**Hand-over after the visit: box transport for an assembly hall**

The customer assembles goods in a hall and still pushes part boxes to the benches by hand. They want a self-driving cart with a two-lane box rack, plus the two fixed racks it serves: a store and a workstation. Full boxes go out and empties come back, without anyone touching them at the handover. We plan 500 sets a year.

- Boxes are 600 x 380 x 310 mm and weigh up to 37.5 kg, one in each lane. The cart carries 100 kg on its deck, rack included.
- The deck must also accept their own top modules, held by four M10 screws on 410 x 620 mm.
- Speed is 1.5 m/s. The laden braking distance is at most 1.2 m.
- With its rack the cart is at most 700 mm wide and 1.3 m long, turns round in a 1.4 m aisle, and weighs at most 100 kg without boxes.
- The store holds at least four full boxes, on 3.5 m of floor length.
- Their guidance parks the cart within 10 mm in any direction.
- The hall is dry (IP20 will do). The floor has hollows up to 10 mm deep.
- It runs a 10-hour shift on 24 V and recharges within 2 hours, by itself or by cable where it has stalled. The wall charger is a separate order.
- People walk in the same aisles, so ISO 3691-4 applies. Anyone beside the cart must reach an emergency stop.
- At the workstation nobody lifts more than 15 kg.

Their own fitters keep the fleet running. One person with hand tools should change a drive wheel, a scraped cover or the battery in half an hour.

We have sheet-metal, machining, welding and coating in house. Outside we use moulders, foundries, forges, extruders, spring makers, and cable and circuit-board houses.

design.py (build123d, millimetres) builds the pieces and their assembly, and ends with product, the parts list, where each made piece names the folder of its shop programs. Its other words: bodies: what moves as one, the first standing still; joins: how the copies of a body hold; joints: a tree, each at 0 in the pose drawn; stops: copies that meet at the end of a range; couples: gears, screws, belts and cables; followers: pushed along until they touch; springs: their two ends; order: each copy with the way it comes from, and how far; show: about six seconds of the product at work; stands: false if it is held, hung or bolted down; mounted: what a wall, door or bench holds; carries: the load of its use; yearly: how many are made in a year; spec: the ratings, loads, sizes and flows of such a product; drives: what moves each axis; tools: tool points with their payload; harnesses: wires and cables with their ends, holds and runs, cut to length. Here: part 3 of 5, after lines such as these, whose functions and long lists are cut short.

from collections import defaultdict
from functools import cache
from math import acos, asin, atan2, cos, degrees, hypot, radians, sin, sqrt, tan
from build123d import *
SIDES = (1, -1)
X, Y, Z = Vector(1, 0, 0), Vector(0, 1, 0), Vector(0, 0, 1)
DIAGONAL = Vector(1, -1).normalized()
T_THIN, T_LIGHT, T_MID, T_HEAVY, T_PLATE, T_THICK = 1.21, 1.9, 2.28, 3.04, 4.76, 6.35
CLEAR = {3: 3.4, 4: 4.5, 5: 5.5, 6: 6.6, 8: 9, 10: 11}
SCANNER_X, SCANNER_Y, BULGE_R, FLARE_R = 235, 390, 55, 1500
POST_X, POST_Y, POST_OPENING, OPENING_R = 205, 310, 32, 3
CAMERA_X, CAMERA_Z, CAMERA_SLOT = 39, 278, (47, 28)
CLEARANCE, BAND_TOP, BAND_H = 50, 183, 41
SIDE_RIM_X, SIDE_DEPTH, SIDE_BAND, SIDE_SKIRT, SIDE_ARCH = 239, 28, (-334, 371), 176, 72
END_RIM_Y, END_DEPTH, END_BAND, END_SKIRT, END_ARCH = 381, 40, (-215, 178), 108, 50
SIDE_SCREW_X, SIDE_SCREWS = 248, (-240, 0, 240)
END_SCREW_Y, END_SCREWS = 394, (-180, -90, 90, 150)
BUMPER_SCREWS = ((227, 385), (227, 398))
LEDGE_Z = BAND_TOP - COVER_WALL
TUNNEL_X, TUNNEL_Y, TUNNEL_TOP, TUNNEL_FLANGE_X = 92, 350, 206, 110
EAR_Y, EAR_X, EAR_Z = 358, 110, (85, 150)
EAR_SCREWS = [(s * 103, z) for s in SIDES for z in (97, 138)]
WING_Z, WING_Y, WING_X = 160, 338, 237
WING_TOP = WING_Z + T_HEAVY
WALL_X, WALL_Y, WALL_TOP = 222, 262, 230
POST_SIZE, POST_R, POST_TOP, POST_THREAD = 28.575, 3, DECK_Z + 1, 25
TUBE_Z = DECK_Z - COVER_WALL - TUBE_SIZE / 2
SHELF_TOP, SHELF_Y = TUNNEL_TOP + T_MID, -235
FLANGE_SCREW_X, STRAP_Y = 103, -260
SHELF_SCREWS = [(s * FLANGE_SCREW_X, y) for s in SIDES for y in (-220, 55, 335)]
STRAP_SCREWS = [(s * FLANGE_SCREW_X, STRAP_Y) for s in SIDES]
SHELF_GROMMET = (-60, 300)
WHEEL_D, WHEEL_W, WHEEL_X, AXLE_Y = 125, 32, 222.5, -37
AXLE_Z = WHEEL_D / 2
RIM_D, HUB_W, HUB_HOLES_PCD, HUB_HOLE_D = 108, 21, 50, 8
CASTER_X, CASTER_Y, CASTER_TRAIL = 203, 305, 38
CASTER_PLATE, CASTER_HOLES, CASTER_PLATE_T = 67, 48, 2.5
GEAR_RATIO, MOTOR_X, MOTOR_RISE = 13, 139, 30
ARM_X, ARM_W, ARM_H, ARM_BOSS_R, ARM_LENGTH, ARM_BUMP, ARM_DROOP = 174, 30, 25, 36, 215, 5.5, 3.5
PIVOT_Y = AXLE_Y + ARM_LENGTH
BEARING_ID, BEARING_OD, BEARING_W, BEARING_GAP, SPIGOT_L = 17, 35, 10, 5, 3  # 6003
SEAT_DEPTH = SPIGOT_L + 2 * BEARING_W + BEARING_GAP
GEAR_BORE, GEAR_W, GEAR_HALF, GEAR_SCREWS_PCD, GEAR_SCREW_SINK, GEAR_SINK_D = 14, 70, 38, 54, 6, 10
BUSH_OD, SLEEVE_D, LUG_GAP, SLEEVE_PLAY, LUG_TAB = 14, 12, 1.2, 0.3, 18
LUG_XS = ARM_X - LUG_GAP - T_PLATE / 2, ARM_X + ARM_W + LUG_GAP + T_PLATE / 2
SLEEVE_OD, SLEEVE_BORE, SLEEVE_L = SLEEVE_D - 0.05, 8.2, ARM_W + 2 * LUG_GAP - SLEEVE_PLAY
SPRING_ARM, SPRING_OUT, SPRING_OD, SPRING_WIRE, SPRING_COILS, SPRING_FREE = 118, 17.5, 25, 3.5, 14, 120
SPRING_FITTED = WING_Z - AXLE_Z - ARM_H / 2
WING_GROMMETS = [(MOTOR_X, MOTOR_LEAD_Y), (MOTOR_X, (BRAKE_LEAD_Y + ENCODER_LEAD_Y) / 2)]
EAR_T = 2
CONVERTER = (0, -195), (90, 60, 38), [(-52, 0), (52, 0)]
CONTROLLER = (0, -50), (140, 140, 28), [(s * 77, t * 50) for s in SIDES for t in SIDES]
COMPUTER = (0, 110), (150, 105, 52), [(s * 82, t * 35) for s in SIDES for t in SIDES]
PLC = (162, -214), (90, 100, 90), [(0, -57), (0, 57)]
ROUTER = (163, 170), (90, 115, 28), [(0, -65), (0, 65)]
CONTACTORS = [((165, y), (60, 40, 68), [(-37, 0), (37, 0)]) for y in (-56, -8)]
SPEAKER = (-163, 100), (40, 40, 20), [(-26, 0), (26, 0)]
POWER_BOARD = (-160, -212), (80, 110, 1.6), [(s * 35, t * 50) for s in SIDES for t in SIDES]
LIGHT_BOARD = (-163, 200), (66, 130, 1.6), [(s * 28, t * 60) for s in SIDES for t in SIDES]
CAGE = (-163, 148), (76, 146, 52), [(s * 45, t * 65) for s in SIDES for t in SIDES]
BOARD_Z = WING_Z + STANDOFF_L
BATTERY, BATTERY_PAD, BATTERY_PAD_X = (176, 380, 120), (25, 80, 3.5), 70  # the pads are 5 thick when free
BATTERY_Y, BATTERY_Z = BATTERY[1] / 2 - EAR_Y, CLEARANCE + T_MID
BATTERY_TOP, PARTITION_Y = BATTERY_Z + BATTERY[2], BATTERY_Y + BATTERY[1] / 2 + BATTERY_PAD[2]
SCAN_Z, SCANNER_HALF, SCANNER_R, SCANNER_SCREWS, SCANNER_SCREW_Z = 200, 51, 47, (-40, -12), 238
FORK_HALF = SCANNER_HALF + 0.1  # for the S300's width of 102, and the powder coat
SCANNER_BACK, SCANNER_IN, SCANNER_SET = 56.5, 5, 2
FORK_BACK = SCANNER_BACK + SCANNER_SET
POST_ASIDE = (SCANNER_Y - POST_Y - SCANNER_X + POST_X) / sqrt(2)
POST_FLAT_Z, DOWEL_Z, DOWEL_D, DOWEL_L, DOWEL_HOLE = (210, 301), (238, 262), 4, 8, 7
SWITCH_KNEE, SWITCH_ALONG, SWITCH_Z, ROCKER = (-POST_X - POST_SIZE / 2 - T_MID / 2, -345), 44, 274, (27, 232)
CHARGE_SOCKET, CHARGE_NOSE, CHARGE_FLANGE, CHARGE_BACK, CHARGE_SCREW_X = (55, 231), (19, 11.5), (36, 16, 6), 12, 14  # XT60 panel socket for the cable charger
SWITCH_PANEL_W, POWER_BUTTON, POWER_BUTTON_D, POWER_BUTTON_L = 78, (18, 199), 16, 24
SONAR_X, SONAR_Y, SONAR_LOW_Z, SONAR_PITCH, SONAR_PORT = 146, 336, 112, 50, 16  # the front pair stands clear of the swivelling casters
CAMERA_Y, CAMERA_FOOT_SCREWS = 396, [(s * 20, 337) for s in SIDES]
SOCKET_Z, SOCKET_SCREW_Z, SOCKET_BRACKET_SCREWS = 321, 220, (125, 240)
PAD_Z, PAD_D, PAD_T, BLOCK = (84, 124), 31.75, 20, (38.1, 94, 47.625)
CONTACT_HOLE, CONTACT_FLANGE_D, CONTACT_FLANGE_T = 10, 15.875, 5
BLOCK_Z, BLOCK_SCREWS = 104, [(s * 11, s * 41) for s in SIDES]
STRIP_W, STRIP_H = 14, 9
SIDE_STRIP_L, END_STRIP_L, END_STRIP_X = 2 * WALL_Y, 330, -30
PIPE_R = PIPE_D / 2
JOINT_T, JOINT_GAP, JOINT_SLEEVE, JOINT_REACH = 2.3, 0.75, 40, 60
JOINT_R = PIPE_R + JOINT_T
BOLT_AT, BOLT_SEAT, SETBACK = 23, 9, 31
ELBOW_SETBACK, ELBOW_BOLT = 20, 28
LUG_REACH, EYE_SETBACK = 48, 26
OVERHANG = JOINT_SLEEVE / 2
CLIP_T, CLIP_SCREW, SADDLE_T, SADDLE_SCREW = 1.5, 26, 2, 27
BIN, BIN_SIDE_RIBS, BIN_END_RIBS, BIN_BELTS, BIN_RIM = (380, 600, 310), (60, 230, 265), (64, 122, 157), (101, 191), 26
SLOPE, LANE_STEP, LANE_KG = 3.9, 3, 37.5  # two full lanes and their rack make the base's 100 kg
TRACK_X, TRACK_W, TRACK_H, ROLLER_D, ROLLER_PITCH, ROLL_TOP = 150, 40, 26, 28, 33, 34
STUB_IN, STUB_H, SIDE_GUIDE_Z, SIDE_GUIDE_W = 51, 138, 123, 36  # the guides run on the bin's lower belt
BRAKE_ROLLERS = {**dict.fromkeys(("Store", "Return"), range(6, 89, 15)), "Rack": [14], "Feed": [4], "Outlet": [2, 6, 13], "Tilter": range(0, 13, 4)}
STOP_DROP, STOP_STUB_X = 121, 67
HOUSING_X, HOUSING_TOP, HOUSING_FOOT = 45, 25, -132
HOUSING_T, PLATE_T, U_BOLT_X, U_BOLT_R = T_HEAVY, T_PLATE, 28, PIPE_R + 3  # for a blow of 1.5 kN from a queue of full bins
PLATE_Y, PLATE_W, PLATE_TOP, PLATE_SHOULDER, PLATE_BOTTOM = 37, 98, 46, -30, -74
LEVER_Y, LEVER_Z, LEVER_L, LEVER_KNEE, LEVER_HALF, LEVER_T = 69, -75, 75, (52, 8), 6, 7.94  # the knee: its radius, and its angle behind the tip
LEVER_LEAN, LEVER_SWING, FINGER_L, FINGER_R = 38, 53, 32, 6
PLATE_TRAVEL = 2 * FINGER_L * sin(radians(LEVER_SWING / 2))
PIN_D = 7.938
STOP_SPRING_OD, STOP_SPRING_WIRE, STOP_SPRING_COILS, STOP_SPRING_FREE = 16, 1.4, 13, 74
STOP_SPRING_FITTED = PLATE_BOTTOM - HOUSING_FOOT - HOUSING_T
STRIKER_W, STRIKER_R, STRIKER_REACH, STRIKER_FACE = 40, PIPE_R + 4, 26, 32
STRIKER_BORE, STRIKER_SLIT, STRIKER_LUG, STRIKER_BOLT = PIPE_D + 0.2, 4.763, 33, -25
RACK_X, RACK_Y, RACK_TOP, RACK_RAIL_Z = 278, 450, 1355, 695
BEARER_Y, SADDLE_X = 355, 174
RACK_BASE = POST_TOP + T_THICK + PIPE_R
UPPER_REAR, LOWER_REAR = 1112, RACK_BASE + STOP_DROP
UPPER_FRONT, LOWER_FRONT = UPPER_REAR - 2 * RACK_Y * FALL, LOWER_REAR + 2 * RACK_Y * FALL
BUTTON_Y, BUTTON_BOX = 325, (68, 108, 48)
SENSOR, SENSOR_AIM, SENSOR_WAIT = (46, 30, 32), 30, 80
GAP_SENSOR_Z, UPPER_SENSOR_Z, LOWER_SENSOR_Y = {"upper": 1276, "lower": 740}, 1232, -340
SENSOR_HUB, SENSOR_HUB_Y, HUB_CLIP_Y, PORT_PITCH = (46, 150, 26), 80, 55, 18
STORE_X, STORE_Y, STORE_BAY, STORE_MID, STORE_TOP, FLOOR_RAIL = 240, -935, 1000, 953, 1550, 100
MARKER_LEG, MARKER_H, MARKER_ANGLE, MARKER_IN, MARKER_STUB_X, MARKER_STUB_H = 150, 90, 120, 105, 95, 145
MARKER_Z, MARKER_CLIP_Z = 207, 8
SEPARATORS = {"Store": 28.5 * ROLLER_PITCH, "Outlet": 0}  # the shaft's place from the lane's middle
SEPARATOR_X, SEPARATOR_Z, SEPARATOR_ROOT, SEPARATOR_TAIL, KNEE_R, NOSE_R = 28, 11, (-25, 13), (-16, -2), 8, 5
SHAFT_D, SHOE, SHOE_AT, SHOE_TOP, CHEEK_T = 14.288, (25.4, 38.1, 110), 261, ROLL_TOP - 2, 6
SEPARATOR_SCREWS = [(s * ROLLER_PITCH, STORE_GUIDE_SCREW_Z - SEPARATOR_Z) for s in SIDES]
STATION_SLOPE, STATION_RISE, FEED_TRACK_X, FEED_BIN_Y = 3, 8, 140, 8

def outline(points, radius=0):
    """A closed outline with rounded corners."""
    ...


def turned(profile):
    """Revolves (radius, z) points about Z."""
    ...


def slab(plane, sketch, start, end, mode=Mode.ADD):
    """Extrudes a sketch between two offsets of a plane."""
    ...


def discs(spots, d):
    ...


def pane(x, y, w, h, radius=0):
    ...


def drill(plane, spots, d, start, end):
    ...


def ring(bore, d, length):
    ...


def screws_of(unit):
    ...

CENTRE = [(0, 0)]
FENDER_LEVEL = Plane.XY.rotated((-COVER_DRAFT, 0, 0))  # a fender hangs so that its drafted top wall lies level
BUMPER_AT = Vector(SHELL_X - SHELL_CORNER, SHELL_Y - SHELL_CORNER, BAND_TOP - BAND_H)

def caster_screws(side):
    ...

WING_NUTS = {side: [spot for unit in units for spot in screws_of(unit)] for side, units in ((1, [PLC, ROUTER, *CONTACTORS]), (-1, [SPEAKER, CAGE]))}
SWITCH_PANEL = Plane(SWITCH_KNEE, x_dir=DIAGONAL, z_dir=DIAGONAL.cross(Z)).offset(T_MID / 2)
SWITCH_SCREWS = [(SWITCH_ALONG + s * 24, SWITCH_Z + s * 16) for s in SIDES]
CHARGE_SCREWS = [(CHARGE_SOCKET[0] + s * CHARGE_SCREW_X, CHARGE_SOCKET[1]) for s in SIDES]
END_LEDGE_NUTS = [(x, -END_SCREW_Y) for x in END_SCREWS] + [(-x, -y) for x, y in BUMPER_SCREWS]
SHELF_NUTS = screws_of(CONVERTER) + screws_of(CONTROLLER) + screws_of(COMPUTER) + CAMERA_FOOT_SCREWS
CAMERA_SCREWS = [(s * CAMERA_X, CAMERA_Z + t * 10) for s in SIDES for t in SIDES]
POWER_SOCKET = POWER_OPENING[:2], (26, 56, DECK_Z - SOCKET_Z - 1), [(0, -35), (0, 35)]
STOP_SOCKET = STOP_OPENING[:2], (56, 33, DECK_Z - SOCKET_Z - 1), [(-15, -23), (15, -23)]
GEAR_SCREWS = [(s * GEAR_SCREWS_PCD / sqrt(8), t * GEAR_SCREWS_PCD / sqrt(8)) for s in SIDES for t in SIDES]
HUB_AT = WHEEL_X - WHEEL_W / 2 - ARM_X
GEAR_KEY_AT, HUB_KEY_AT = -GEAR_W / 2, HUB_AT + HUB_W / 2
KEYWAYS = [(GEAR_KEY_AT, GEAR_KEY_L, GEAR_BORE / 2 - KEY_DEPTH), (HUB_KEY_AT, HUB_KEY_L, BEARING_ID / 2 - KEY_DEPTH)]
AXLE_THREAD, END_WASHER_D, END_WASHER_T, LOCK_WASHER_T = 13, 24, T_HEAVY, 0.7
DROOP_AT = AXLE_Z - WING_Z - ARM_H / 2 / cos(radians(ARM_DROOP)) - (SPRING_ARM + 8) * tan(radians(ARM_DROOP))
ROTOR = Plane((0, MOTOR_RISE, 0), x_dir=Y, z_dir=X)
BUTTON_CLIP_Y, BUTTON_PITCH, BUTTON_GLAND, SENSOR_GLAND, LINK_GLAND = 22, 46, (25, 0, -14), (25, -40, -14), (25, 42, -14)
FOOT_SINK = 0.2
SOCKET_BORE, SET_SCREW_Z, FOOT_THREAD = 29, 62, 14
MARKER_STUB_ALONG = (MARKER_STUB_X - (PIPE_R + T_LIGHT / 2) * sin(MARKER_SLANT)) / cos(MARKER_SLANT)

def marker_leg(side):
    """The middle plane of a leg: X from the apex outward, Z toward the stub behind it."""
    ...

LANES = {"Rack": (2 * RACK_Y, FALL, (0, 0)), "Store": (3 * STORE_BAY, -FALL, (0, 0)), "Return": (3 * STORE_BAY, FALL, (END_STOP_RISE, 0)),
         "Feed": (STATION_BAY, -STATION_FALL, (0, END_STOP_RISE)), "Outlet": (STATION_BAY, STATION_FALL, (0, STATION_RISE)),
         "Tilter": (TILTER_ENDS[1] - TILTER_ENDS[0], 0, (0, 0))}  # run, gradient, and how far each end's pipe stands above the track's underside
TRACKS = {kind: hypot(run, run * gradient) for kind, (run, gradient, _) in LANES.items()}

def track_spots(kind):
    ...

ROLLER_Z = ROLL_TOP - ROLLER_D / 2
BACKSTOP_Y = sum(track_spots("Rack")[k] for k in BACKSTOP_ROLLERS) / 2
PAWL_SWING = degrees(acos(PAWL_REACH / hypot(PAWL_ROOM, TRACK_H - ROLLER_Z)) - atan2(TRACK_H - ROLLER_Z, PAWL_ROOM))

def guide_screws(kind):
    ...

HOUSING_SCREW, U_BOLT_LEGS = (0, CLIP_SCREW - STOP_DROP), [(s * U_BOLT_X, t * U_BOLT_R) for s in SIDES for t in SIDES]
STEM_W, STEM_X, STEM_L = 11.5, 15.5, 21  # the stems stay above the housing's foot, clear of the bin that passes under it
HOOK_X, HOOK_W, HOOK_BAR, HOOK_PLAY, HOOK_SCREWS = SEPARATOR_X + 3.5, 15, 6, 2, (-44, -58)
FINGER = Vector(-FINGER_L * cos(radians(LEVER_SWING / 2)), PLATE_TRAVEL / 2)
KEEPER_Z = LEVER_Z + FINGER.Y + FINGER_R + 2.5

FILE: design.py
def make_stop_plate():
    """Drawn in X and Y, Y up. Its shoulders run in the housing's slits; springs on its two stems hold it up against the lever's finger."""
    top, tongue, stem, tip = PLATE_W / 2, HOUSING_X - HOUSING_T - 0.5, STEM_W / 2, PLATE_BOTTOM - STEM_L
    half = [(STEM_X - stem, PLATE_BOTTOM), (STEM_X - stem, tip), (STEM_X + stem, tip), (STEM_X + stem, PLATE_BOTTOM),
            (tongue, PLATE_BOTTOM), (tongue, PLATE_SHOULDER), (top, PLATE_SHOULDER), (top, PLATE_TOP)]
    with BuildPart() as part:
        with BuildSketch() as plate:
            add(outline(half + [(-x, y) for x, y in reversed(half)]))
            fillet(plate.vertices().group_by(Axis.Y)[-1] + plate.vertices().group_by(Axis.Y)[0], 4)
            with Locations((0, LEVER_Z + FINGER.Y - FINGER_R)):
                Rectangle(LEVER_T + 2, 2 * FINGER_R + PLATE_TRAVEL + 6, align=(Align.CENTER, Align.MIN), mode=Mode.SUBTRACT)
        extrude(amount=PLATE_T)
        drill(Plane.XY, [(-HOOK_X, z) for z in HOOK_SCREWS], 4, 0, PLATE_T)  # M4 for a separator's hook
    return part.part


LEVER_BORE = 12


def make_stop_lever():
    """Bell crank: the long arm meets the striker, the round finger pulls the plate down."""
    tip, knee = Y.rotate(Axis.Z, -LEVER_LEAN) * LEVER_L, Y.rotate(Axis.Z, LEVER_KNEE[1] - LEVER_LEAN) * LEVER_KNEE[0]
    across, beside = Z.cross(FINGER).normalized(), Z.cross(knee).normalized()
    with BuildPart() as part:
        with BuildSketch():
            Circle(14)
            add(outline([beside * 9, beside * -9, knee - beside * (LEVER_HALF - 1), knee + beside * (LEVER_HALF - 1)]))
            with Locations(knee):
                Circle(LEVER_HALF - 0.5)
            SlotCenterPoint((knee + tip) / 2, tip, 2 * LEVER_HALF - 2)
            with Locations(tip):
                Circle(LEVER_HALF)
            add(outline([across * 8, across * -8, FINGER - across * 3.5, FINGER + across * 3.5]))
            with Locations(FINGER):
                Circle(FINGER_R)
        extrude(amount=LEVER_T / 2, both=True)
        Hole(LEVER_BORE / 2)
    return part.part


BUSH_BORE, BUSH_L = 8.1, HOUSING_X - HOUSING_T - LEVER_T / 2 - 0.4  # still runs free on the plated pin once its spigot is pressed in
BUSH_PROFILE = [(0, -3.8), (5.65, -3.8), (6.03, -3.3), (6.03, 0), (8, 0), (8, BUSH_L), (0, BUSH_L)]


def make_lever_bush():
    with BuildPart() as part:
        turned(BUSH_PROFILE)
        Hole(BUSH_BORE / 2)
    return part.part


PIN_HALF, GROOVE_AT, GROOVE_W, GROOVE_D = HOUSING_X + 4, HOUSING_X + 0.4, 0.8, 6  # DIN 6799 size 6


def make_lever_pin():
    with BuildPart() as part:
        Cylinder(PIN_D / 2, 2 * PIN_HALF)
        chamfer(part.edges().filter_by(GeomType.CIRCLE), 0.5)
        for s in SIDES:
            slab(Plane.XY, discs(CENTRE, 2 * PIN_D) - discs(CENTRE, GROOVE_D), s * GROOVE_AT, s * (GROOVE_AT + GROOVE_W), Mode.SUBTRACT)
    return part.part


def make_stop_spring():
    return ring(STOP_SPRING_OD - 2 * STOP_SPRING_WIRE, STOP_SPRING_OD, STOP_SPRING_FITTED)


# ---------------------------------------------------------------- Separator: the stop plate works a rocker both ways, whose shoe rises in the second bin's way
# In the store the shoe stands before the cross rib under that bin; in the outlet lane, before its foot.

def from_separator(kind, y, z):
    """A place of the lane's bin stop, seen from the separator's shaft with X down the lane."""
    return Vector(y, z).rotate(Axis.Z, degrees(atan2(abs(LANES[kind][1]), 1))) + Vector(TRACKS[kind] / 2 - SEPARATORS[kind], -SEPARATOR_Z)


NOSE_Z, BETWEEN_TRACKS = PLATE_BOTTOM - NOSE_R, TRACK_X - TRACK_W / 2


def separator_arm(kind):
    neck, heel, toe = (from_separator(kind, y, z) for y, z in ((13, -59), (PLATE_Y - 5, NOSE_Z), (PLATE_Y + 14.5, NOSE_Z)))
    knee = Vector(heel.X - 210, 0)
    with BuildPart() as part:
        with BuildSketch():
            add(outline([(-SHOE_AT, SEPARATOR_TAIL[0]), (0, SEPARATOR_ROOT[0]), (knee.X, -KNEE_R), (knee.X, KNEE_R), (0, SEPARATOR_ROOT[1]), (-SHOE_AT, SEPARATOR_TAIL[1])]))
            for start, end, r in ((knee, neck, KNEE_R + 0.5), (neck, heel, NOSE_R + 0.5), (heel, toe, NOSE_R)):
                SlotCenterPoint((start + end) / 2, end, 2 * r)
            Circle(SHAFT_D / 2 + 0.1, mode=Mode.SUBTRACT)
        extrude(amount=T_THICK / 2, both=True)
    return part.part


def make_separator_arm():
    return separator_arm("Store")


def make_outlet_separator_arm():
    return separator_arm("Outlet")


def make_separator_hook():
    """Screwed to the stop plate, it lifts the rocker's nose, and so draws the shoe down against the friction of the queue."""
    top, lip = HOOK_SCREWS[0] + HOOK_W / 2, NOSE_Z - NOSE_R - HOOK_PLAY
    with BuildPart() as part:
        slab(Plane.XY, pane(0, (top + lip - HOOK_BAR) / 2, HOOK_W, top - lip + HOOK_BAR, 2), 0, T_HEAVY)
        slab(Plane.XY, pane(HOOK_BAR, NOSE_Z, HOOK_W, 2 * (NOSE_R + HOOK_PLAY), 1), 0, T_HEAVY, Mode.SUBTRACT)
        drill(Plane.XY, [(0, z) for z in HOOK_SCREWS], CLEAR[4], 0, T_HEAVY)
    return part.part


def make_separator_shaft():
    with BuildPart() as part:
        Cylinder(SHAFT_D / 2, 2 * BETWEEN_TRACKS - 1)
    return part.part


def make_separator_shoe():
    """Also the counterweight that keeps the rocker's nose up."""
    with BuildPart() as part:
        Box(*SHOE)
    return part.part


def make_separator_cheek():
    with BuildPart() as part:
        slab(Plane.XY, pane(0, -1, 2 * ROLLER_PITCH + 16, TRACK_H + 6, 4), 0, CHEEK_T)
        drill(Plane.XY, CENTRE, SHAFT_D + 0.5, 0, CHEEK_T)
        drill(Plane.XY, SEPARATOR_SCREWS, CLEAR[4], 0, CHEEK_T)
    return part.part


# ---------------------------------------------------------------- Where each copy goes, and in which order

PLACES, BODIES = defaultdict(list), defaultdict(list, {"racks": [], "robot": []})
JOINS, JOINTS, STOPS, FOLLOWERS, COUPLES, SPRINGS, DRIVES, ANCHORED = [], [], [], [], [], [], [], []


def at(origin, z=Z, x=None):
    return Plane(origin, x_dir=x, z_dir=z).location


def point(place, *local):
    return (place * Pos(*local)).position


def way(place, local):
    return point(place, local) - place.position


def xyz(vector):
    return [round(v, 4) + 0 for v in Vector(vector)]


def newest(piece):
    return f"{piece}-{len(PLACES[piece])}"


def copy(piece, place, body):
    PLACES[piece].append(place)
    BODIES[body].append(newest(piece))
    return newest(piece)


def place_of(name):
    piece, _, number = name.rpartition("-")
    return PLACES[piece][int(number) - 1]


def join(kind, name, *others):
    JOINS.extend([name, other, kind] for other in others)


def joint(name, kind, on, origin, axis, **more):
    JOINTS.append({"name": name, "type": kind, "on": on, "moves": name, "at": xyz(origin), "axis": xyz(axis), **more})


def stop(name, value, *between):
    STOPS.append({"joint": name, "at": value, "between": list(between)})


class Bench:
    """The steps in which one assembly is put together."""

    def __init__(self, body="robot"):
        self.body, self.steps = body, []

    def step(self, names, source=Z, travel=30):
        self.steps.append({"put": list(names), "from": xyz(source), "travel": travel})

    def brought(self, *legs):
        """The earlier legs of the way in, for the step just made."""
        step = self.steps[-1]
        step["path"] = [xyz(leg) for leg in (Vector(step.pop("from")) * step.pop("travel"), *legs)]

    def put_all(self, piece, places, source=Z, travel=30, body=None):
        names = [copy(piece, place, body or self.body) for place in places]
        self.step(names, source, travel)
        return names

    def put(self, piece, place, source=Z, travel=30, body=None):
        return self.put_all(piece, [place], source, travel, body)[0]

    def screws(self, piece, spots, out=Z, travel=15, body=None):
        return self.put_all(piece, [at(spot, out) for spot in spots], out, travel, body)

    def unit(self, piece, unit, z, t=EAR_T, screw="Unit screw"):
        name = self.put(piece, Pos(*unit[0], z), Z, 70)
        self.screws(screw, [(x, y, z + t) for x, y in screws_of(unit)], Z, 110)
        return name

    def clinch(self, host, d, spots, out):
        join("press", host, *self.screws(f"Clinch nut M{d}", spots, out, 6))

    def plate(self, piece, place, source, travel, *nuts):
        """A sheet part that gets its clinch nuts on the press before it goes in; each row of nuts is size, spots and side in its own coordinates."""
        press = Bench(self.body)
        name = press.put(piece, place)
        for d, spots, out in nuts:
            press.clinch(name, d, [point(place, *spot) for spot in spots], way(place, out))
        self.take(name.lower().replace("-", " "), press, source, travel)

    def take(self, name, bench, source=Z, travel=30):
        self.steps.append({"group": name, "steps": bench.steps})
        self.step(["@" + name], source, travel)


CORNERS = [(1, 1), (-1, 1), (-1, -1), (1, -1)]
HAND, END = {1: "right", -1: "left"}, {1: "front", -1: "rear"}
BOTH_ENDS = [Rot(0, 0, 0), Rot(0, 0, 180)]
SCANNERS = [turn * at(Vector(SCANNER_X, -SCANNER_Y) - DIAGONAL * SCANNER_IN, Z, DIAGONAL) for turn in BOTH_ENDS]

def weld_chassis(line):
    tunnel = line.put("Tunnel", Pos())
    line.clinch(tunnel, 4, [(x, y, TUNNEL_TOP - T_MID) for x, y in SHELF_SCREWS + STRAP_SCREWS], -Z)
    for s in SIDES:
        line.clinch(tunnel, 5, [(x, s * (EAR_Y - T_MID), z) for x, z in EAR_SCREWS], Y * -s)
        line.clinch(tunnel, 3, [(s * (TUNNEL_X - T_MID), SONAR_Y, SONAR_LOW_Z + t * SONAR_PITCH / 2) for t in SIDES], X * -s)
    join("weld", line.put("Partition", at((0, PARTITION_Y + T_MID, BATTERY_Z), -Y, X), Z, 180), tunnel)
    wings, ledges, posts = {}, {}, {}
    for s in SIDES:
        wings[s] = line.put(f"{HAND[s].title()} wing", Pos(), X * s)
        join("weld", wings[s], tunnel)
        lugs = [at((s * x - T_PLATE / 2, PIVOT_Y, AXLE_Z), X, Y) for x in LUG_XS]
        join("weld", wings[s], *line.put_all("Pivot lug", lugs, -Z))
        ledges[s] = line.put("Fender ledge", at((s * WALL_X, 0, LEDGE_Z), Z, X * s), X * s)
        join("weld", wings[s], ledges[s])
    line.clinch(wings[-1], 4, [(T_HEAVY - WALL_X, y, SOCKET_SCREW_Z) for y in SOCKET_BRACKET_SCREWS], X)
    for s, t in CORNERS:  # the welding jig holds the four posts by their threads
        posts[s, t] = line.put("Load post" if s == t else "Scanner post", at((s * POST_X, t * POST_Y, POST_TOP), Z, X * s))
        join("weld", posts[s, t], wings[s])
        gusset = line.put("Gusset", at((s * TUNNEL_X, t * POST_Y + s * T_HEAVY / 2, WING_TOP), Y * -s, X * s), Y * t, 50)
        join("weld", gusset, posts[s, t], wings[s], tunnel)
    for place, corner in zip(SCANNERS, ((1, -1), (-1, 1))):
        dowels = [point(place, -FORK_BACK - DOWEL_L, POST_ASIDE, z) for z in DOWEL_Z]
        join("press", posts[corner], *line.screws("Dowel", dowels, way(place, X)))
        join("weld", line.put("Scanner bracket", place, way(place, X)), posts[corner])
    join("weld", line.put("Switch bracket", Pos(), -X), posts[-1, -1])
    for s in SIDES:
        join("weld", line.put("Long tube", at((s * POST_X, 0, TUBE_Z), Y, -Z)), posts[s, 1], posts[s, -1])
        join("weld", line.put("Cross tube", at((0, s * POST_Y, TUBE_Z), X, -Z)), posts[1, s], posts[-1, s])
    for s in SIDES:  # nuts and standoffs are pressed in before welding; listed after it
        line.clinch(wings[s], 6, [(x, y, WING_TOP) for x, y in caster_screws(s)], Z)
        line.clinch(wings[s], 4, [(x, y, WING_Z) for x, y in WING_NUTS[s]], -Z)
        line.clinch(ledges[s], 4, [(s * SIDE_SCREW_X, y, LEDGE_Z - T_HEAVY) for y in SIDE_SCREWS], -Z)
        line.put_all("Wing grommet", [Pos(s * x, y, WING_Z) for x, y in WING_GROMMETS])
    join("press", wings[-1], *line.put_all("Standoff", [Pos(x, y, WING_Z) for x, y in screws_of(POWER_BOARD) + screws_of(LIGHT_BOARD)], -Z, 15))


def fit_drive(line, s):
    arm, wheel, rotor, out = f"{HAND[s]} arm", f"{HAND[s]} wheel", f"{HAND[s]} rotor", X * s
    frame, gear = at((s * ARM_X, AXLE_Y, AXLE_Z), out, Y), at((s * MOTOR_X, AXLE_Y, AXLE_Z), X, Y)
    along = lambda z, x=0: frame * Pos(x, 0, z)
    pivot = lambda z: point(frame, ARM_LENGTH, 0, z)
    bench = Bench(arm)
    swing_arm = bench.put("Swing arm", frame * Rot(0, 0, 180))
    inner_rings = []
    for z in (SEAT_DEPTH - BEARING_W, SPIGOT_L):
        if inner_rings:
            bench.step([copy("Outer spacer", along(z + BEARING_W), arm), copy("Inner spacer", along(z + BEARING_W), wheel)], -out)
        outer = copy("Bearing outer ring", along(z), arm)  # a push fit, shut in between the arm's lip and the gear case's spigot
        inner_rings.append(copy("Bearing inner ring", along(z), wheel))
        bench.step([outer, inner_rings[-1]], -out, 35)
    axle = bench.put("Axle", frame, out, 105, wheel)
    join("press", axle, *inner_rings)
    bench.put("Gear key", along(GEAR_KEY_AT, KEYWAYS[0][2]), Y, 40, wheel)
    parts = [copy("Gear case", gear, arm), copy("Gear wheel", along(-GEAR_W / 2), wheel), copy("Motor rotor", gear * ROTOR.location, rotor)]
    parts += [copy(piece, gear * ROTOR.location, arm) for piece in ("Motor stator", "Motor brake", "Motor encoder")]
    bench.step(parts, -out, 80)
    bench.screws("Gear screw", [point(frame, x, y, ARM_W - GEAR_SCREW_SINK) for x, y in GEAR_SCREWS], out, 45)
    bench.put("End washer", along(-GEAR_W - END_WASHER_T), -out, 10, wheel)
    bench.screws("Lock washer", [point(frame, 0, 0, -GEAR_W - END_WASHER_T)], -out, 10, wheel)
    bench.screws("End screw", [point(frame, 0, 0, -GEAR_W - END_WASHER_T - LOCK_WASHER_T)], -out, 20, wheel)
    for z, side in ((0, -out), (ARM_W, out)):
        join("press", bench.put("Pivot bush", at(pivot(z), side), side, 15), swing_arm)
    bench.put("Pivot sleeve", at(pivot((ARM_W + SLEEVE_L) / 2), -out), out, 40, "robot")

    seat = point(frame, ARM_LENGTH - SPRING_ARM, 0, SPRING_OUT) + Z * (WING_Z - AXLE_Z)
    guide = line.put("Spring guide", Pos(seat), -Z)
    line.screws("Guide screw", [seat + Z * T_HEAVY], Z, 110)
    spring = line.put("Drive spring", Pos(seat - Z * SPRING_FITTED), -Z, 135)
    line.take(f"{HAND[s]} drive", bench, -Z, 120)
    lug = LUG_GAP + T_PLATE
    line.screws("Pivot bolt", [pivot(ARM_W + lug)], out, 60)
    line.screws("Lock nut", [pivot(-lug)], -out)
    washer = line.put("Droop washer", at(seat + Z * DROOP_AT, -Z), -Z)
    line.screws("Lock nut", [seat + Z * (DROOP_AT - 1.6)], -Z)

    line.put("Hub key", along(HUB_KEY_AT, KEYWAYS[1][2]), Y, 10, wheel)
    moulded = Bench(wheel)
    hub = moulded.put("Wheel hub", along(HUB_AT))
    tread = copy("Wheel tread", along(HUB_AT + WHEEL_W / 2), wheel)
    moulded.steps.append({"put": [tread], "from": xyz(out), "travel": 40})
    join("overmould", tread, hub)
    line.take(wheel, moulded, out)
    line.put("End washer", along(HUB_AT + HUB_W), out, 15, wheel)
    line.screws("Lock washer", [point(frame, 0, 0, HUB_AT + HUB_W + END_WASHER_T)], out, 15, wheel)
    line.screws("End screw", [point(frame, 0, 0, HUB_AT + HUB_W + END_WASHER_T + LOCK_WASHER_T)], out, 30, wheel)

    joint(arm, "hinge", "robot", pivot(ARM_W / 2), -X, range=[-ARM_DROOP, ARM_BUMP])
    joint(wheel, "hinge", arm, point(frame, 0, 0, ARM_W / 2), -X)
    joint(rotor, "hinge", arm, point(gear, 0, MOTOR_RISE, 0), Y)
    stop(arm, ARM_BUMP, swing_arm, guide)
    stop(arm, -ARM_DROOP, swing_arm, washer)
    SPRINGS.append({"copy": spring, "from": ["robot", xyz(seat)], "to": [arm, xyz(seat - Z * SPRING_FITTED)]})
    COUPLES.append({"follows": rotor, "drive": wheel, "ratio": GEAR_RATIO, "between": [parts[2], parts[1]], "unit": True})
    DRIVES.append({"joint": wheel, "by": [parts[3], parts[2]], "rated": 9, "peak": 22, "speed": 1375, "brake": True})


def fit_caster(line, s, t):
    name, top = f"{END[t]} {HAND[s]}", Vector(s * CASTER_X, t * CASTER_Y, WING_Z)
    swivel, wheel, axle = f"{name} swivel", f"{name} caster", at((top.X, top.Y - CASTER_TRAIL, AXLE_Z), X)
    line.step([copy("Caster plate", Pos(top), "robot"), copy("Caster fork", Pos(top), swivel), copy("Caster wheel", axle, wheel), copy("Caster tyre", axle, wheel)], -Z)
    for u in SIDES:
        line.screws("Caster screw", [top + Vector(u * CASTER_HOLES / 2, v * CASTER_HOLES / 2, -CASTER_PLATE_T) for v in SIDES], -Z, 12)
        line.brought(X * (20 * u))
    joint(swivel, "hinge", "robot", top - Z * 11, Z)
    joint(wheel, "hinge", swivel, axle.position, -X)


SONARS = [at((s * SONAR_X, -POST_Y - T_HEAVY / 2, SCAN_Z), -Y, X) for s in SIDES] + [at((s * TUNNEL_X, SONAR_Y, SONAR_LOW_Z), X * s, Z) for s in SIDES]
BLOCK_AT = at((0, EAR_Y + T_HEAVY, BLOCK_Z), Y, -X)


def fit_sensors_and_battery(line):
    for place in SONARS:
        line.put("Ultrasonic module", place, way(place, Z), 20)
        line.screws("Small screw", [point(place, s * SONAR_PITCH / 2, 0, EAR_T) for s in SIDES], way(place, Z))
        if place.position.Y > 0:
            line.brought(way(place, Z) * 35, Y * 120)
    for place in SCANNERS:
        line.step([copy("Scanner", place, "robot"), copy("Scanner hood", place, "robot")], way(place, X), 70)
        for s in SIDES:
            line.screws("Plate screw", [point(place, u, s * (FORK_HALF + T_MID), SCANNER_SCREW_Z) for u in SCANNER_SCREWS], way(place, Y * s), 10)
    panel = SWITCH_PANEL.location
    line.put("Power button", panel * Pos(*POWER_BUTTON), SWITCH_PANEL.z_dir)
    line.screws("Power button nut", [point(panel, *POWER_BUTTON, -T_MID)], -SWITCH_PANEL.z_dir, POWER_BUTTON_L - 1)
    line.brought(Z * 170)
    line.put("Main switch", panel * Pos(SWITCH_ALONG, SWITCH_Z, -T_MID), -SWITCH_PANEL.z_dir, 31)
    line.screws("Unit screw", [point(panel, u, v, 0) for u, v in SWITCH_SCREWS], SWITCH_PANEL.z_dir)
    join("snap", line.put("Rocker switch", panel * Pos(*ROCKER) * Rot(0, 0, 90), SWITCH_PANEL.z_dir), "Switch bracket-1")
    line.put("Charge socket", panel * Pos(*CHARGE_SOCKET, -T_MID), -SWITCH_PANEL.z_dir, 55)
    line.brought(Z * 170)
    line.screws("Small screw", [point(panel, u, v, 0) for u, v in CHARGE_SCREWS], SWITCH_PANEL.z_dir)

    pads = [at((s * BATTERY_PAD_X, PARTITION_Y, BATTERY_Z + BATTERY[2] / 2), -Y, X) for s in SIDES]
    join("glue", "Partition-1", *line.put_all("Battery pad", pads, -Y))  # self-adhesive
    line.put("Battery", Pos(0, BATTERY_Y, BATTERY_Z), -Y, 400)
    line.put("Battery strap", Pos(0, STRAP_Y), Z, 50)
    line.screws("Unit screw", [(x, y, TUNNEL_TOP + T_LIGHT) for x, y in STRAP_SCREWS])
    ledge_nuts = 4, [(x, y, LEDGE_Z - T_HEAVY) for x, y in END_LEDGE_NUTS], -Z
    block_nuts = 5, [(u, -EAR_Y, BLOCK_Z + v) for u, v in BLOCK_SCREWS], Y
    for turn, nuts in zip(BOTH_ENDS, ([ledge_nuts], [ledge_nuts, block_nuts])):
        line.plate("End plate", turn, way(turn, -Y), 30, *nuts)
        line.screws("Plate screw", [point(turn, x, -EAR_Y - T_HEAVY, z) for x, z in EAR_SCREWS], way(turn, -Y))
    contacts = Bench()
    contacts.put("Contact block", BLOCK_AT)
    contacts.put_all("Contact sleeve", [BLOCK_AT * Pos(0, z - BLOCK_Z) for z in PAD_Z], -Y, 55)
    contacts.screws("Pad screw", [point(BLOCK_AT, 0, z - BLOCK_Z, -CONTACT_FLANGE_T) for z in PAD_Z], -Y, 65)
    contacts.put_all("Charging pad", [BLOCK_AT * Pos(0, z - BLOCK_Z, BLOCK[2]) for z in PAD_Z], Y)
    line.take("charging contacts", contacts, Y, 60)
    line.screws("Block screw", [point(BLOCK_AT, u, v, BLOCK[2]) for u, v in BLOCK_SCREWS], Y, 60)


def fit_controls(line):
    for piece, unit in (("Safety PLC", PLC), ("Router", ROUTER), ("Contactor", CONTACTORS[0]), ("Contactor", CONTACTORS[1]), ("Speaker", SPEAKER)):
        line.unit(piece, unit, WING_TOP)
    for piece, board in (("Power board", POWER_BOARD), ("Light board", LIGHT_BOARD)):
        line.unit(piece, board, BOARD_Z, board[1][2], "Small screw")
    line.unit("Board cage", CAGE, WING_TOP, T_THIN)
    line.plate("Shelf", Pos(0, 0, TUNNEL_TOP), Z, 30, (4, SHELF_NUTS, -Z))
    line.screws("Unit screw", [(x, y, SHELF_TOP) for x, y in SHELF_SCREWS])
    line.put("Shelf grommet", Pos(*SHELF_GROMMET, TUNNEL_TOP))
    for piece, unit in (("Converter", CONVERTER), ("Motor controller", CONTROLLER), ("Computer", COMPUTER)):
        line.unit(piece, unit, SHELF_TOP)
    line.put("Camera bracket", Pos())
    line.screws("Unit screw", [(x, y, SHELF_TOP + T_MID) for x, y in CAMERA_FOOT_SCREWS])
    line.put_all("Depth camera", [at((s * CAMERA_X, CAMERA_Y, CAMERA_Z), Y, -X) for s in SIDES], Y)
    line.screws("Small screw", [(x, CAMERA_Y - T_MID, z) for x, z in CAMERA_SCREWS], -Y)
    line.plate("Socket bracket", Pos(), -X, 110, (4, [(x, y, SOCKET_Z - T_MID) for x, y in screws_of(POWER_SOCKET) + screws_of(STOP_SOCKET)], -Z))
    line.screws("Unit screw", [(-WALL_X - T_MID, y, SOCKET_SCREW_Z) for y in SOCKET_BRACKET_SCREWS], -X)
    line.unit("Power socket", POWER_SOCKET, SOCKET_Z)
    line.unit("Stop socket", STOP_SOCKET, SOCKET_Z)


def fit_fenders(line):
    hang = FENDER_LEVEL.location
    for k, (turn, piece) in enumerate(zip(BOTH_ENDS, ("Rear fender", "Front fender")), 1):
        side, end = way(turn, X), way(turn, -Y)
        join("glue", line.put("Side light", turn * at((WALL_X + 2 + STRIP_W / 2, 0, LEDGE_Z), Z, Y), side), f"Fender ledge-{k}")  # self-adhesive
        join("glue", line.put("End light", turn * Pos(END_STRIP_X, 1 + STRIP_W / 2 - END_RIM_Y, LEDGE_Z), end), f"End plate-{k}")
        line.put("Side fender", turn * at((SIDE_RIM_X, 0, BAND_TOP), X, Y) * hang, side, 40)
        line.put(piece, turn * at((0, -END_RIM_Y, BAND_TOP), -Y, X) * hang, end, 50)
        line.put("Corner bumper", turn * Pos(BUMPER_AT), Z, 45)
        for spots in ([(SIDE_SCREW_X, y) for y in SIDE_SCREWS], [(x, -END_SCREW_Y) for x in END_SCREWS], BUMPER_SCREWS):
            line.screws("Cover screw", [point(turn, x, y, BAND_TOP) for x, y in spots], Z, 12)


PIPES, LEVERS, PLATES, STRIKERS, CARRIERS, SENSORS = {}, {}, {}, {}, {}, {}


class Rack(Bench):
    """A frame of pipes and joints. Pipes and shells are gathered by stage, and each stage is put together from one side at a time."""

    THROUGH, INSIDE, BRANCH, SHELL, EYE, NUT, BOLT, CAP = range(8)

    def __init__(self, body, frame=Pos()):
        super().__init__(body)
        self.frame, self.stages = frame, defaultdict(list)

    def add(self, stage, piece, place, source, travel=30):
        name = copy(piece, self.frame * place, self.body)
        self.stages[stage, round(place.position.X), round(place.position.Y), tuple(xyz(way(self.frame, source))), travel].append(name)
        return name

    def tighten(self):
        for (*_, source, travel), names in sorted(self.stages.items()):
            if names:
                self.step(names, source, travel)
        self.stages.clear()

    def pipe(self, piece, a, b, source=None, back=(SETBACK, SETBACK)):
        """A pipe between two joint centres, set back from each; without a source it is stood up first."""
        a, b = Vector(a), Vector(b)
        PIPES.setdefault(piece, round((b - a).length - sum(back), 1))
        return self.add(self.BRANCH if source else self.THROUGH, piece, at(a + (b - a).normalized() * back[0], b - a), source or Z)

    def shell(self, piece, place, *pipes, source=None):
        join("clamp", self.add(self.SHELL, piece, place, source or way(place, Z), 18), *pipes)

    def bolt(self, centre, axis, flats, seat=BOLT_SEAT):
        self.add(self.NUT, "Joint nut", at(centre - axis * seat, -axis, axis.cross(flats)), -axis, 25)
        self.add(self.BOLT, {BOLT_SEAT: "Joint bolt", JOINT_R: "Long joint bolt"}.get(seat, "Short joint bolt"), at(centre + axis * seat, axis), axis, max(35, round(2 * seat + 10)))

    def tee(self, centre, through, run, pipe, out, back=None):
        """With a second pipe opposite the first it is a cross."""
        centre, axis = Vector(centre), out.cross(run)
        for s in SIDES:
            self.shell("Cross shell" if back else "Tee shell", at(centre, axis * s, out), through, pipe, *[back] if back else [])
        for s in SIDES if back else (1,):
            self.bolt(centre + out * (s * BOLT_AT), axis, out)

    def corner(self, centre, through, first, a, second, b, back=None):
        """Two pipes at right angles on a third; a pipe opposite the first makes it a four-way joint."""
        centre = Vector(centre)
        if back:
            self.shell("Cross shell", at(centre, -b, a), through, first, back)
        else:
            self.shell("Outer corner shell", at(centre, b, a), through, first, second, source=-(a + b).normalized())
        for pipe, side in ((first, a), (back, -a))[:2 if back else 1]:
            join("clamp", self.add(self.INSIDE, "Inner corner shell", at(centre, b, side), side), through, pipe, second)
            self.bolt(centre + side * BOLT_AT, -b, a)
        self.bolt(centre + b * BOLT_AT, -a, b)

    def elbow(self, centre, post, rail, out):
        centre, axis = Vector(centre), out.cross(-Z)
        self.shell("Elbow shell", at(centre, axis, out), post, rail)
        self.shell("Elbow shell", at(centre, -axis, -Z), post, rail)
        self.bolt(centre + (out - Z) * ELBOW_BOLT, X if centre.X > 0 else -X, Z, JOINT_GAP + JOINT_T)

    def brace(self, piece, *ends):
        """A diagonal between two lugs; each end is (centre, pipe, way of the lug)."""
        eyes = [Vector(centre) + out * LUG_REACH for centre, _, out in ends]
        side = X if eyes[0].X > 0 else -X
        brace = self.pipe(piece, *eyes, side, (EYE_SETBACK + 1, EYE_SETBACK + 1))
        for (centre, pipe, out), eye, other in zip(ends, eyes, eyes[::-1]):
            for s in SIDES:
                self.shell("Lug shell", at(centre, X * s, out), pipe)
                join("clamp", self.add(self.EYE, "Eye shell", at(eye, X * s, other - eye), X * s, 20), brace)
            self.bolt(eye, side, Z, JOINT_GAP + 2 * JOINT_T)

    def cross_pipe(self, piece, x, y, z, pipes, run=Z):
        """Across the rack, on a tee at each side."""
        pipe = self.pipe(piece, (-x, y, z), (x, y, z), X.cross(run))
        for s in SIDES:
            self.tee((s * x, y, z), pipes[s], run, pipe, X * -s)
        return pipe

    def lane_pipe(self, y, z, posts, piece="Cross pipe"):
        """A cross pipe whose joints also carry the stubs for the side guides."""
        pipe, stubs = self.pipe(piece, (-RACK_X, y, z), (RACK_X, y, z), Y), {}
        for s in SIDES:
            centre, foot = Vector(s * RACK_X, y, z), Vector(s * (RACK_X - STUB_IN), y, z)
            stubs[s] = self.pipe("Guide stub", foot, foot + Z * STUB_H, Y, (SETBACK, 0))
            self.shell("Right stub shell", at(centre, Y * s, X * -s), posts[s], pipe, stubs[s])
            self.shell("Left stub shell", at(centre, Y * -s, X * -s), posts[s], pipe, stubs[s])
            self.bolt(centre - X * (s * BOLT_AT), -Y, X)
            self.bolt(foot + Z * BOLT_AT, -Y, Z)
            self.cap(stubs[s])
        return pipe, stubs

    def stop_stubs(self, y, z, lane_pipe, low):
        """Two stubs tie a lane's low end to the cross pipe under it."""
        for s in SIDES:
            top = Vector(s * STOP_STUB_X, y, z)
            stub = self.pipe("Stop stub", top, top - Z * STOP_DROP, Y)
            self.tee(top, lane_pipe, X, stub, -Z)
            self.tee(top - Z * STOP_DROP, low, -X, stub, Z)

    def cap(self, *pipes, ends=(1,)):
        for pipe in pipes:
            for end in ends:
                place = place_of(pipe) * (Pos(0, 0, PIPES[pipe.rpartition("-")[0]]) if end > 0 else Rot(180, 0, 0))
                place = self.frame.inverse() * place
                join("press", self.add(self.CAP, "Pipe cap", place, way(place, Z), 100), pipe)

    def clips(self, places, pipes, sheet=0):
        """On a sheet of that gauge the screw goes through to a lock nut; else into the unit's own thread."""
        out = way(places[0], Z)
        for place, pipe in zip(places, pipes):
            join("clamp", self.put("Pipe clip", place, out, 32), pipe)
        ears = [point(place, CLIP_SCREW, 0, CLIP_T) for place in places]
        if sheet:
            self.screws("Cover screw", [ear - out * (CLIP_T + sheet) for ear in ears], -out, 12)
        self.screws("Clip nut" if sheet else "Unit screw", ears, out, 10)

    def tracks(self, kind, lane, *pipes):
        """Two roller tracks; gives their channels and rollers."""
        x = FEED_TRACK_X if kind == "Feed" else TRACK_X
        parts = [[copy(f"{kind} {part}", lane * Pos(s * x, 0), self.body) for part in ("track", "rollers")] for s in SIDES]
        for channel, wheels in parts:
            self.step([channel, wheels], way(lane, Z), 75)
            if kind == "Return":
                self.brought(way(lane, -Y) * TRACKS[kind])
            join("snap", channel, *pipes)
            for k in BRAKE_ROLLERS.get(kind, []):
                self.insert(channel, track_spots(kind)[k], "Brake insert", "Brake roller", self.body)
            if kind == "Rack":
                name = f"backstop {len(PLACES['Backstop case']) + 1}"
                holder, pawl = self.insert(channel, BACKSTOP_Y, "Backstop case", "Backstop pawl", name)
                joint(name, "hinge", self.body, point(place_of(pawl), 0, 0, ROLLER_Z), way(lane, X), range=[0, PAWL_SWING])
                for value in (0, PAWL_SWING):
                    stop(name, value, pawl, holder)
        return list(zip(*parts))

    def insert(self, channel, y, holder, mover, body):
        place = place_of(channel) * Pos(0, y)
        unit = [copy(holder, place, self.body), copy(mover, place, body)]
        self.step(unit, way(place, Z))
        join("glue", unit[0], channel)
        return unit

    def side_guides(self, kind, lane, ends):
        for s in SIDES:
            back = lane * at((s * (RACK_X - STUB_IN - PIPE_R), 0, 0), X * -s, Z * s)
            back = Pos(0, 0, SIDE_GUIDE_Z) * back
            self.step([copy(f"{kind} {part}", back, self.body) for part in ("guide", "guide rollers")], X * -s)
            holes = [point(back, 0, y, 0) for y in reversed(guide_screws(kind))]
            for hole, (_, stubs), inward in zip(holes, ends, (Y, -Y)):
                place = at((hole.X, place_of(stubs[s]).position.Y, hole.Z), X * s, inward)
                join("clamp", self.put("Pipe clip", place, Z, 65), stubs[s])
            self.screws("Unit screw", [hole + X * (s * CLIP_T) for hole in holes], X * s, 8)

    def striker(self, y, z, out, pipe):
        """It is slid onto its pipe before that goes into the frame."""
        place, bench, group = at((0, y, z), out.cross(Z), out), Bench(self.body), f"striker pipe {len(PLACES['Striker']) + 1}"
        bench.step([pipe])
        name = bench.put("Striker", place, X, RACK_X + STRIKER_W)
        join("clamp", name, pipe)
        bench.screws("Joint bolt", [point(place, STRIKER_BOLT, BOLT_SEAT, 0)], Z, 35)
        bench.screws("Joint nut", [point(place, STRIKER_BOLT, -BOLT_SEAT, 0)], -Z, 25)
        stage = next(key for key, names in self.stages.items() if pipe in names)
        self.stages[stage].remove(pipe)
        self.stages[(*stage[:-1], 70)].append("@" + group)
        self.steps.append({"group": group, "steps": bench.steps})
        return name

    def bin_stop(self, name, y, z, out, high, low):
        """A stop plate with its lever and springs at the low end of a lane."""
        frame, lever, plate = at((0, y, z), Z, out.cross(Z)), f"{name} lever", f"{name} plate"
        across, middle = way(frame, X), PLATE_Y + PLATE_T / 2
        pivot, seats = point(frame, 0, LEVER_Y, LEVER_Z), [point(frame, s * STEM_X, middle, PLATE_BOTTOM - STOP_SPRING_FITTED) for s in SIDES]
        bench, crank = Bench(self.body), Bench(lever)
        housing = bench.put("Stop housing", frame)
        bench.clinch(housing, 6, seats, Z)
        springs = bench.put_all("Stop spring", map(Pos, seats))
        blade = bench.put("Stop plate", frame * at((0, PLATE_Y, 0), Y, -X), Z, 160, plate)
        arm = crank.put("Stop lever", at(pivot, across, out))
        for s in SIDES:
            join("press", crank.put("Lever bush", at(pivot + across * (s * LEVER_T / 2), across * s), across * s), arm)
        bench.take(lever, crank, out, 60)
        bench.put("Lever pin", at(pivot, across), across, 100)
        bench.put_all("Circlip", [at(pivot + across * (s * (GROOVE_AT + 0.05)), across * s, -Z) for s in SIDES], Z, 12)
        bench.put("Keeper nut", at(point(frame, 0, PIPE_R + HOUSING_T, KEEPER_Z), out, Z), Z, 110)
        keeper = bench.put("Keeper screw", at(point(frame, 0, PIPE_R, KEEPER_Z), -out), -out, 35)
        self.take(f"{name} stop", bench, out, 55)
        join("clamp", high, *self.put_all("U bolt", [frame * Pos(s * U_BOLT_X, 0) for s in SIDES], -out, 45))
        self.screws("U bolt nut", [point(frame, x, PIPE_R + HOUSING_T, z) for x, z in U_BOLT_LEGS], out, 10)
        self.brought(Z * 90)
        self.clips([frame * at((0, PIPE_R, -STOP_DROP), -Y, Z)], [low], HOUSING_T)
        joint(lever, "hinge", self.body, pivot, across, range=[0, LEVER_SWING])
        joint(plate, "slide", self.body, point(frame, 0, middle, 0), -Z, range=[0, PLATE_TRAVEL])
        FOLLOWERS.append({"joint": plate, "between": [blade, arm], "toward": -1})
        stop(lever, 0, arm, keeper)
        stop(plate, PLATE_TRAVEL, blade, housing)
        for spring, seat in zip(springs, seats):
            SPRINGS.append({"copy": spring, "from": [self.body, xyz(seat)], "to": [plate, xyz(seat + Z * STOP_SPRING_FITTED)]})
        LEVERS[name], PLATES[name] = arm, blade

    def marker_frame(self, piece, x, y, rails):
        pipe, stubs = self.cross_pipe(piece, x, y, FLOOR_RAIL, rails, -Y), {}
        for s in SIDES:
            foot = Vector(s * MARKER_STUB_X, y, FLOOR_RAIL)
            stubs[s] = self.pipe("Marker stub", foot, foot + Z * MARKER_STUB_H, Y, (SETBACK, 0))
            self.tee(foot, pipe, X, stubs[s], Z)
            self.cap(stubs[s])
        return stubs

    def marker(self, y, facing, stubs):
        stub = marker_leg(1).from_local_coords((MARKER_STUB_ALONG, 0, PIPE_R + T_LIGHT / 2))
        frame = at((0, y - facing * stub.Y, MARKER_Z), Z, X * facing)
        self.put("Marker", frame, Y * facing)
        for s in SIDES:
            leg = marker_leg(s)
            foot = leg.from_local_coords((MARKER_STUB_ALONG, 0, T_LIGHT / 2)) + Z * MARKER_CLIP_Z
            self.clips([frame * at(foot, leg.z_dir, -leg.x_dir)], [stubs[s * facing]], T_LIGHT)

    def feet(self, posts):
        spots = [Vector(place_of(post).position.X, place_of(post).position.Y) for post in posts]
        self.put_all("Foot socket", [at(spot, Z, Y) for spot in spots], -Z, 45)
        ANCHORED.extend(self.put_all("Foot plate", [Pos(spot) for spot in spots], -Z))
        self.screws("Foot screw", [spot + Z * FOOT_SINK for spot in spots], -Z, 20)
        self.screws("Set screw", [spot + Vector(0, PIPE_R + 5, SET_SCREW_Z) for spot in spots], Y, 8)


def lane(y0, z0, y1, z1):
    return Pos(0, (y0 + y1) / 2, (z0 + z1) / 2) * Rot(degrees(atan2(z1 - z0, y1 - y0)), 0, 0)


def at_stop(kind, downhill, queue=0, slope=SLOPE):
    """How far from the lane's middle a bin stands whose foot lies against the stop plate."""
    return downhill * (TRACKS[kind] / 2 + PLATE_Y * cos(radians(slope)) - PLATE_TOP * sin(radians(slope)) + 2 - BIN[1] * (queue + 0.5))


def load_bin(line, lane, y, wheels, body):
    name = line.put("Bin", lane * Pos(0, y, ROLL_TOP), way(lane, Z), 20, body)
    if wheels:
        join("rests", name, *wheels)  # every bin rolls along its lane
    return name


UPPER_LANE, LOWER_LANE = lane(-RACK_Y, UPPER_REAR, RACK_Y, UPPER_FRONT), lane(-RACK_Y, LOWER_REAR, RACK_Y, LOWER_FRONT)
BUTTON_AT = {s: Pos(s * RACK_X, BUTTON_Y, RACK_RAIL_Z + PIPE_R) * Rot(0, 0, 90 + 90 * s) for s in SIDES}

def fit_carried_rack(line):
    rack, posts, rails = Rack("robot"), {t: {} for t in SIDES}, {}
    for s in SIDES:
        x = s * RACK_X
        rails[s] = rack.pipe("Base rail", (x, -RACK_Y, RACK_BASE), (x, RACK_Y, RACK_BASE), back=(-OVERHANG, -OVERHANG))
        rack.cap(rails[s], ends=SIDES)
        top = rack.pipe("Rack top rail", (x, -RACK_Y, RACK_TOP), (x, RACK_Y, RACK_TOP), Z, (ELBOW_SETBACK, ELBOW_SETBACK))
        for t in SIDES:
            posts[t][s] = rack.pipe("Rack post", (x, t * RACK_Y, RACK_BASE), (x, t * RACK_Y, RACK_TOP), back=(SETBACK, ELBOW_SETBACK))
            rack.elbow((x, t * RACK_Y, RACK_TOP), posts[t][s], top, Y * -t)
    bearers = {t: rack.cross_pipe("Cross pipe", RACK_X, t * BEARER_Y, RACK_BASE, rails, Y) for t in SIDES}
    side_rails = {s: rack.pipe("Side rail", (s * RACK_X, -RACK_Y, RACK_RAIL_Z), (s * RACK_X, RACK_Y, RACK_RAIL_Z), Z) for s in (-1, 1)}
    for t in SIDES:
        end = rack.pipe("Cross pipe", (-RACK_X, t * RACK_Y, RACK_BASE), (RACK_X, t * RACK_Y, RACK_BASE), -Z)
        for s in SIDES:
            rack.tee((s * RACK_X, t * RACK_Y, RACK_RAIL_Z), posts[t][s], Z * (-s * t), side_rails[s], Y * -t)
            rack.corner((s * RACK_X, t * RACK_Y, RACK_BASE), rails[s], end, X * -s, posts[t][s], Z)
    upper = [rack.lane_pipe(-RACK_Y, UPPER_REAR, posts[-1]), rack.lane_pipe(RACK_Y, UPPER_FRONT, posts[1], "Stop pipe")]
    lower = [rack.lane_pipe(-RACK_Y, LOWER_REAR, posts[-1], "Stop pipe"), rack.lane_pipe(RACK_Y, LOWER_FRONT, posts[1])]
    under = rack.cross_pipe("Cross pipe", RACK_X, RACK_Y, UPPER_FRONT - STOP_DROP, posts[1])
    rack.stop_stubs(RACK_Y, UPPER_FRONT, upper[1][0], under)
    rack.stop_stubs(-RACK_Y, LOWER_REAR, lower[0][0], end)
    STRIKERS["store"] = rack.striker(-RACK_Y, UPPER_REAR, -Y, upper[0][0])
    STRIKERS["station"] = rack.striker(RACK_Y, LOWER_FRONT, Y, lower[1][0])
    rack.tighten()
    rack.bin_stop("upper", RACK_Y, UPPER_FRONT, Y, upper[1][0], under)
    rack.bin_stop("lower", -RACK_Y, LOWER_REAR, -Y, lower[0][0], end)
    for side, rail in side_rails.items():
        place = BUTTON_AT[side]
        rack.step([copy("Button box", place, "robot"), copy("Button", place * Pos(0, BUTTON_PITCH / 2), "robot")])
        rack.clips([place * at((0, s * BUTTON_CLIP_Y, 0), -Z, X * s) for s in SIDES], [rail] * 2)
        rack.brought(-Z * 40, X * (side * 120))

    line.put_all("Rack foot", [at((s * POST_X, t * POST_Y, POST_TOP + T_THICK / 2), Z * (s * t), X * s) for s, t in CORNERS])
    line.screws("Deck screw", [(s * POST_X, t * POST_Y, POST_TOP + T_THICK) for s, t in CORNERS], Z, 30)
    line.take("carried rack", rack)
    saddles = [at((s * SADDLE_X, t * BEARER_Y, POST_TOP + T_THICK), Z, Y) for s, t in CORNERS]
    for saddle, (_, t) in zip(line.put_all("Pipe saddle", saddles), CORNERS):
        join("clamp", saddle, bearers[t])
    line.screws("Saddle screw", [point(place, s * SADDLE_SCREW, 0, SADDLE_T) for place in saddles for s in SIDES])
    for name, path, ends, turn in zip(("lower", "upper"), (LOWER_LANE, UPPER_LANE), (lower, upper), BOTH_ENDS):
        CARRIERS[name] = line.tracks("Rack", path * turn, ends[0][0], ends[1][0])[1]
        line.side_guides("Rack", path, ends)
    fit_lane_sensors(line, {t: posts[t][-1] for t in SIDES}, side_rails[-1])


def fit_lane_sensors(line, posts, rail):
    def fit(name, place, pipe):
        SENSORS[name] = line.put("Lane sensor", place, way(place, -Z))
        line.clips([place], [pipe])

    def on_post(t, z, aim):
        return Pos(-RACK_X, t * RACK_Y, z) * Rot(0, 0, aim * SENSOR_AIM) * at(X * PIPE_R, -X, Y * aim)

    for t in SIDES:
        for level, z in GAP_SENSOR_Z.items():
            fit(f"{level} {END[t]}", on_post(t, z, t), posts[t])
    fit("upper bin", on_post(1, UPPER_SENSOR_Z, -1), posts[1])
    fit("lower bin", at((PIPE_R - RACK_X, LOWER_SENSOR_Y, RACK_RAIL_Z), -X, -Z), rail)
    hub = Pos(-RACK_X, SENSOR_HUB_Y, RACK_RAIL_Z - PIPE_R)
    line.put("Sensor hub", hub, -Z)
    line.clips([hub * Pos(0, s * HUB_CLIP_Y) for s in SIDES], [rail] * 2)


def fit_separator(rack, name, piece, kind, path):
    """The path's Y runs down the lane. The bin stop goes on afterwards, over the rocker's nose."""
    frame, bench = path * Pos(0, SEPARATORS[kind], SEPARATOR_Z), Bench(name)
    arm = bench.put(piece, frame * at((SEPARATOR_X, 0, 0), X, Y))
    shoe = bench.put("Separator shoe", frame * at((0, -SHOE_AT - SHOE[0] / 2, SHOE_TOP - SHOE[1] / 2 - SEPARATOR_Z), X, Y), way(path, -Y))
    join("weld", arm, shoe, bench.put("Separator shaft", frame * at((0, 0, 0), X), X, 2 * BETWEEN_TRACKS))
    cheeks = [frame * at((s * BETWEEN_TRACKS, 0, 0), X * -s, Y * -s) for s in SIDES]
    for cheek in cheeks:
        bench.put("Separator cheek", cheek, way(cheek, -Z), body="racks")
    rack.take(name, bench, way(path, -Y), 20)
    rack.brought(way(path, Z) * 32, way(path, -Y) * 25, way(path, Z) * 10, way(path, -Y) * 45, Z * 120)
    for cheek in cheeks:
        rack.screws("Track screw", [point(cheek, y, z, CHEEK_T) for y, z in SEPARATOR_SCREWS], way(cheek, Z))
    joint(name, "hinge", "racks", frame.position, way(path, -X), range=[0, round(degrees(PLATE_TRAVEL / from_separator(kind, PLATE_Y, NOSE_Z).X) + 0.15, 1)])
    return arm


def hook_separator(rack, name, rocker, gate):
    face, body = place_of(PLATES[gate]) * Pos(-HOOK_X, 0, PLATE_T), f"{gate} plate"
    rack.put("Separator hook", face, way(face, Z), 15, body)
    rack.brought(Z * 150)
    rack.screws("Unit screw", [point(face, 0, z, T_HEAVY) for z in HOOK_SCREWS], way(face, Z), 80, body)
    FOLLOWERS.append({"joint": name, "between": [rocker, PLATES[gate]], "toward": -1})
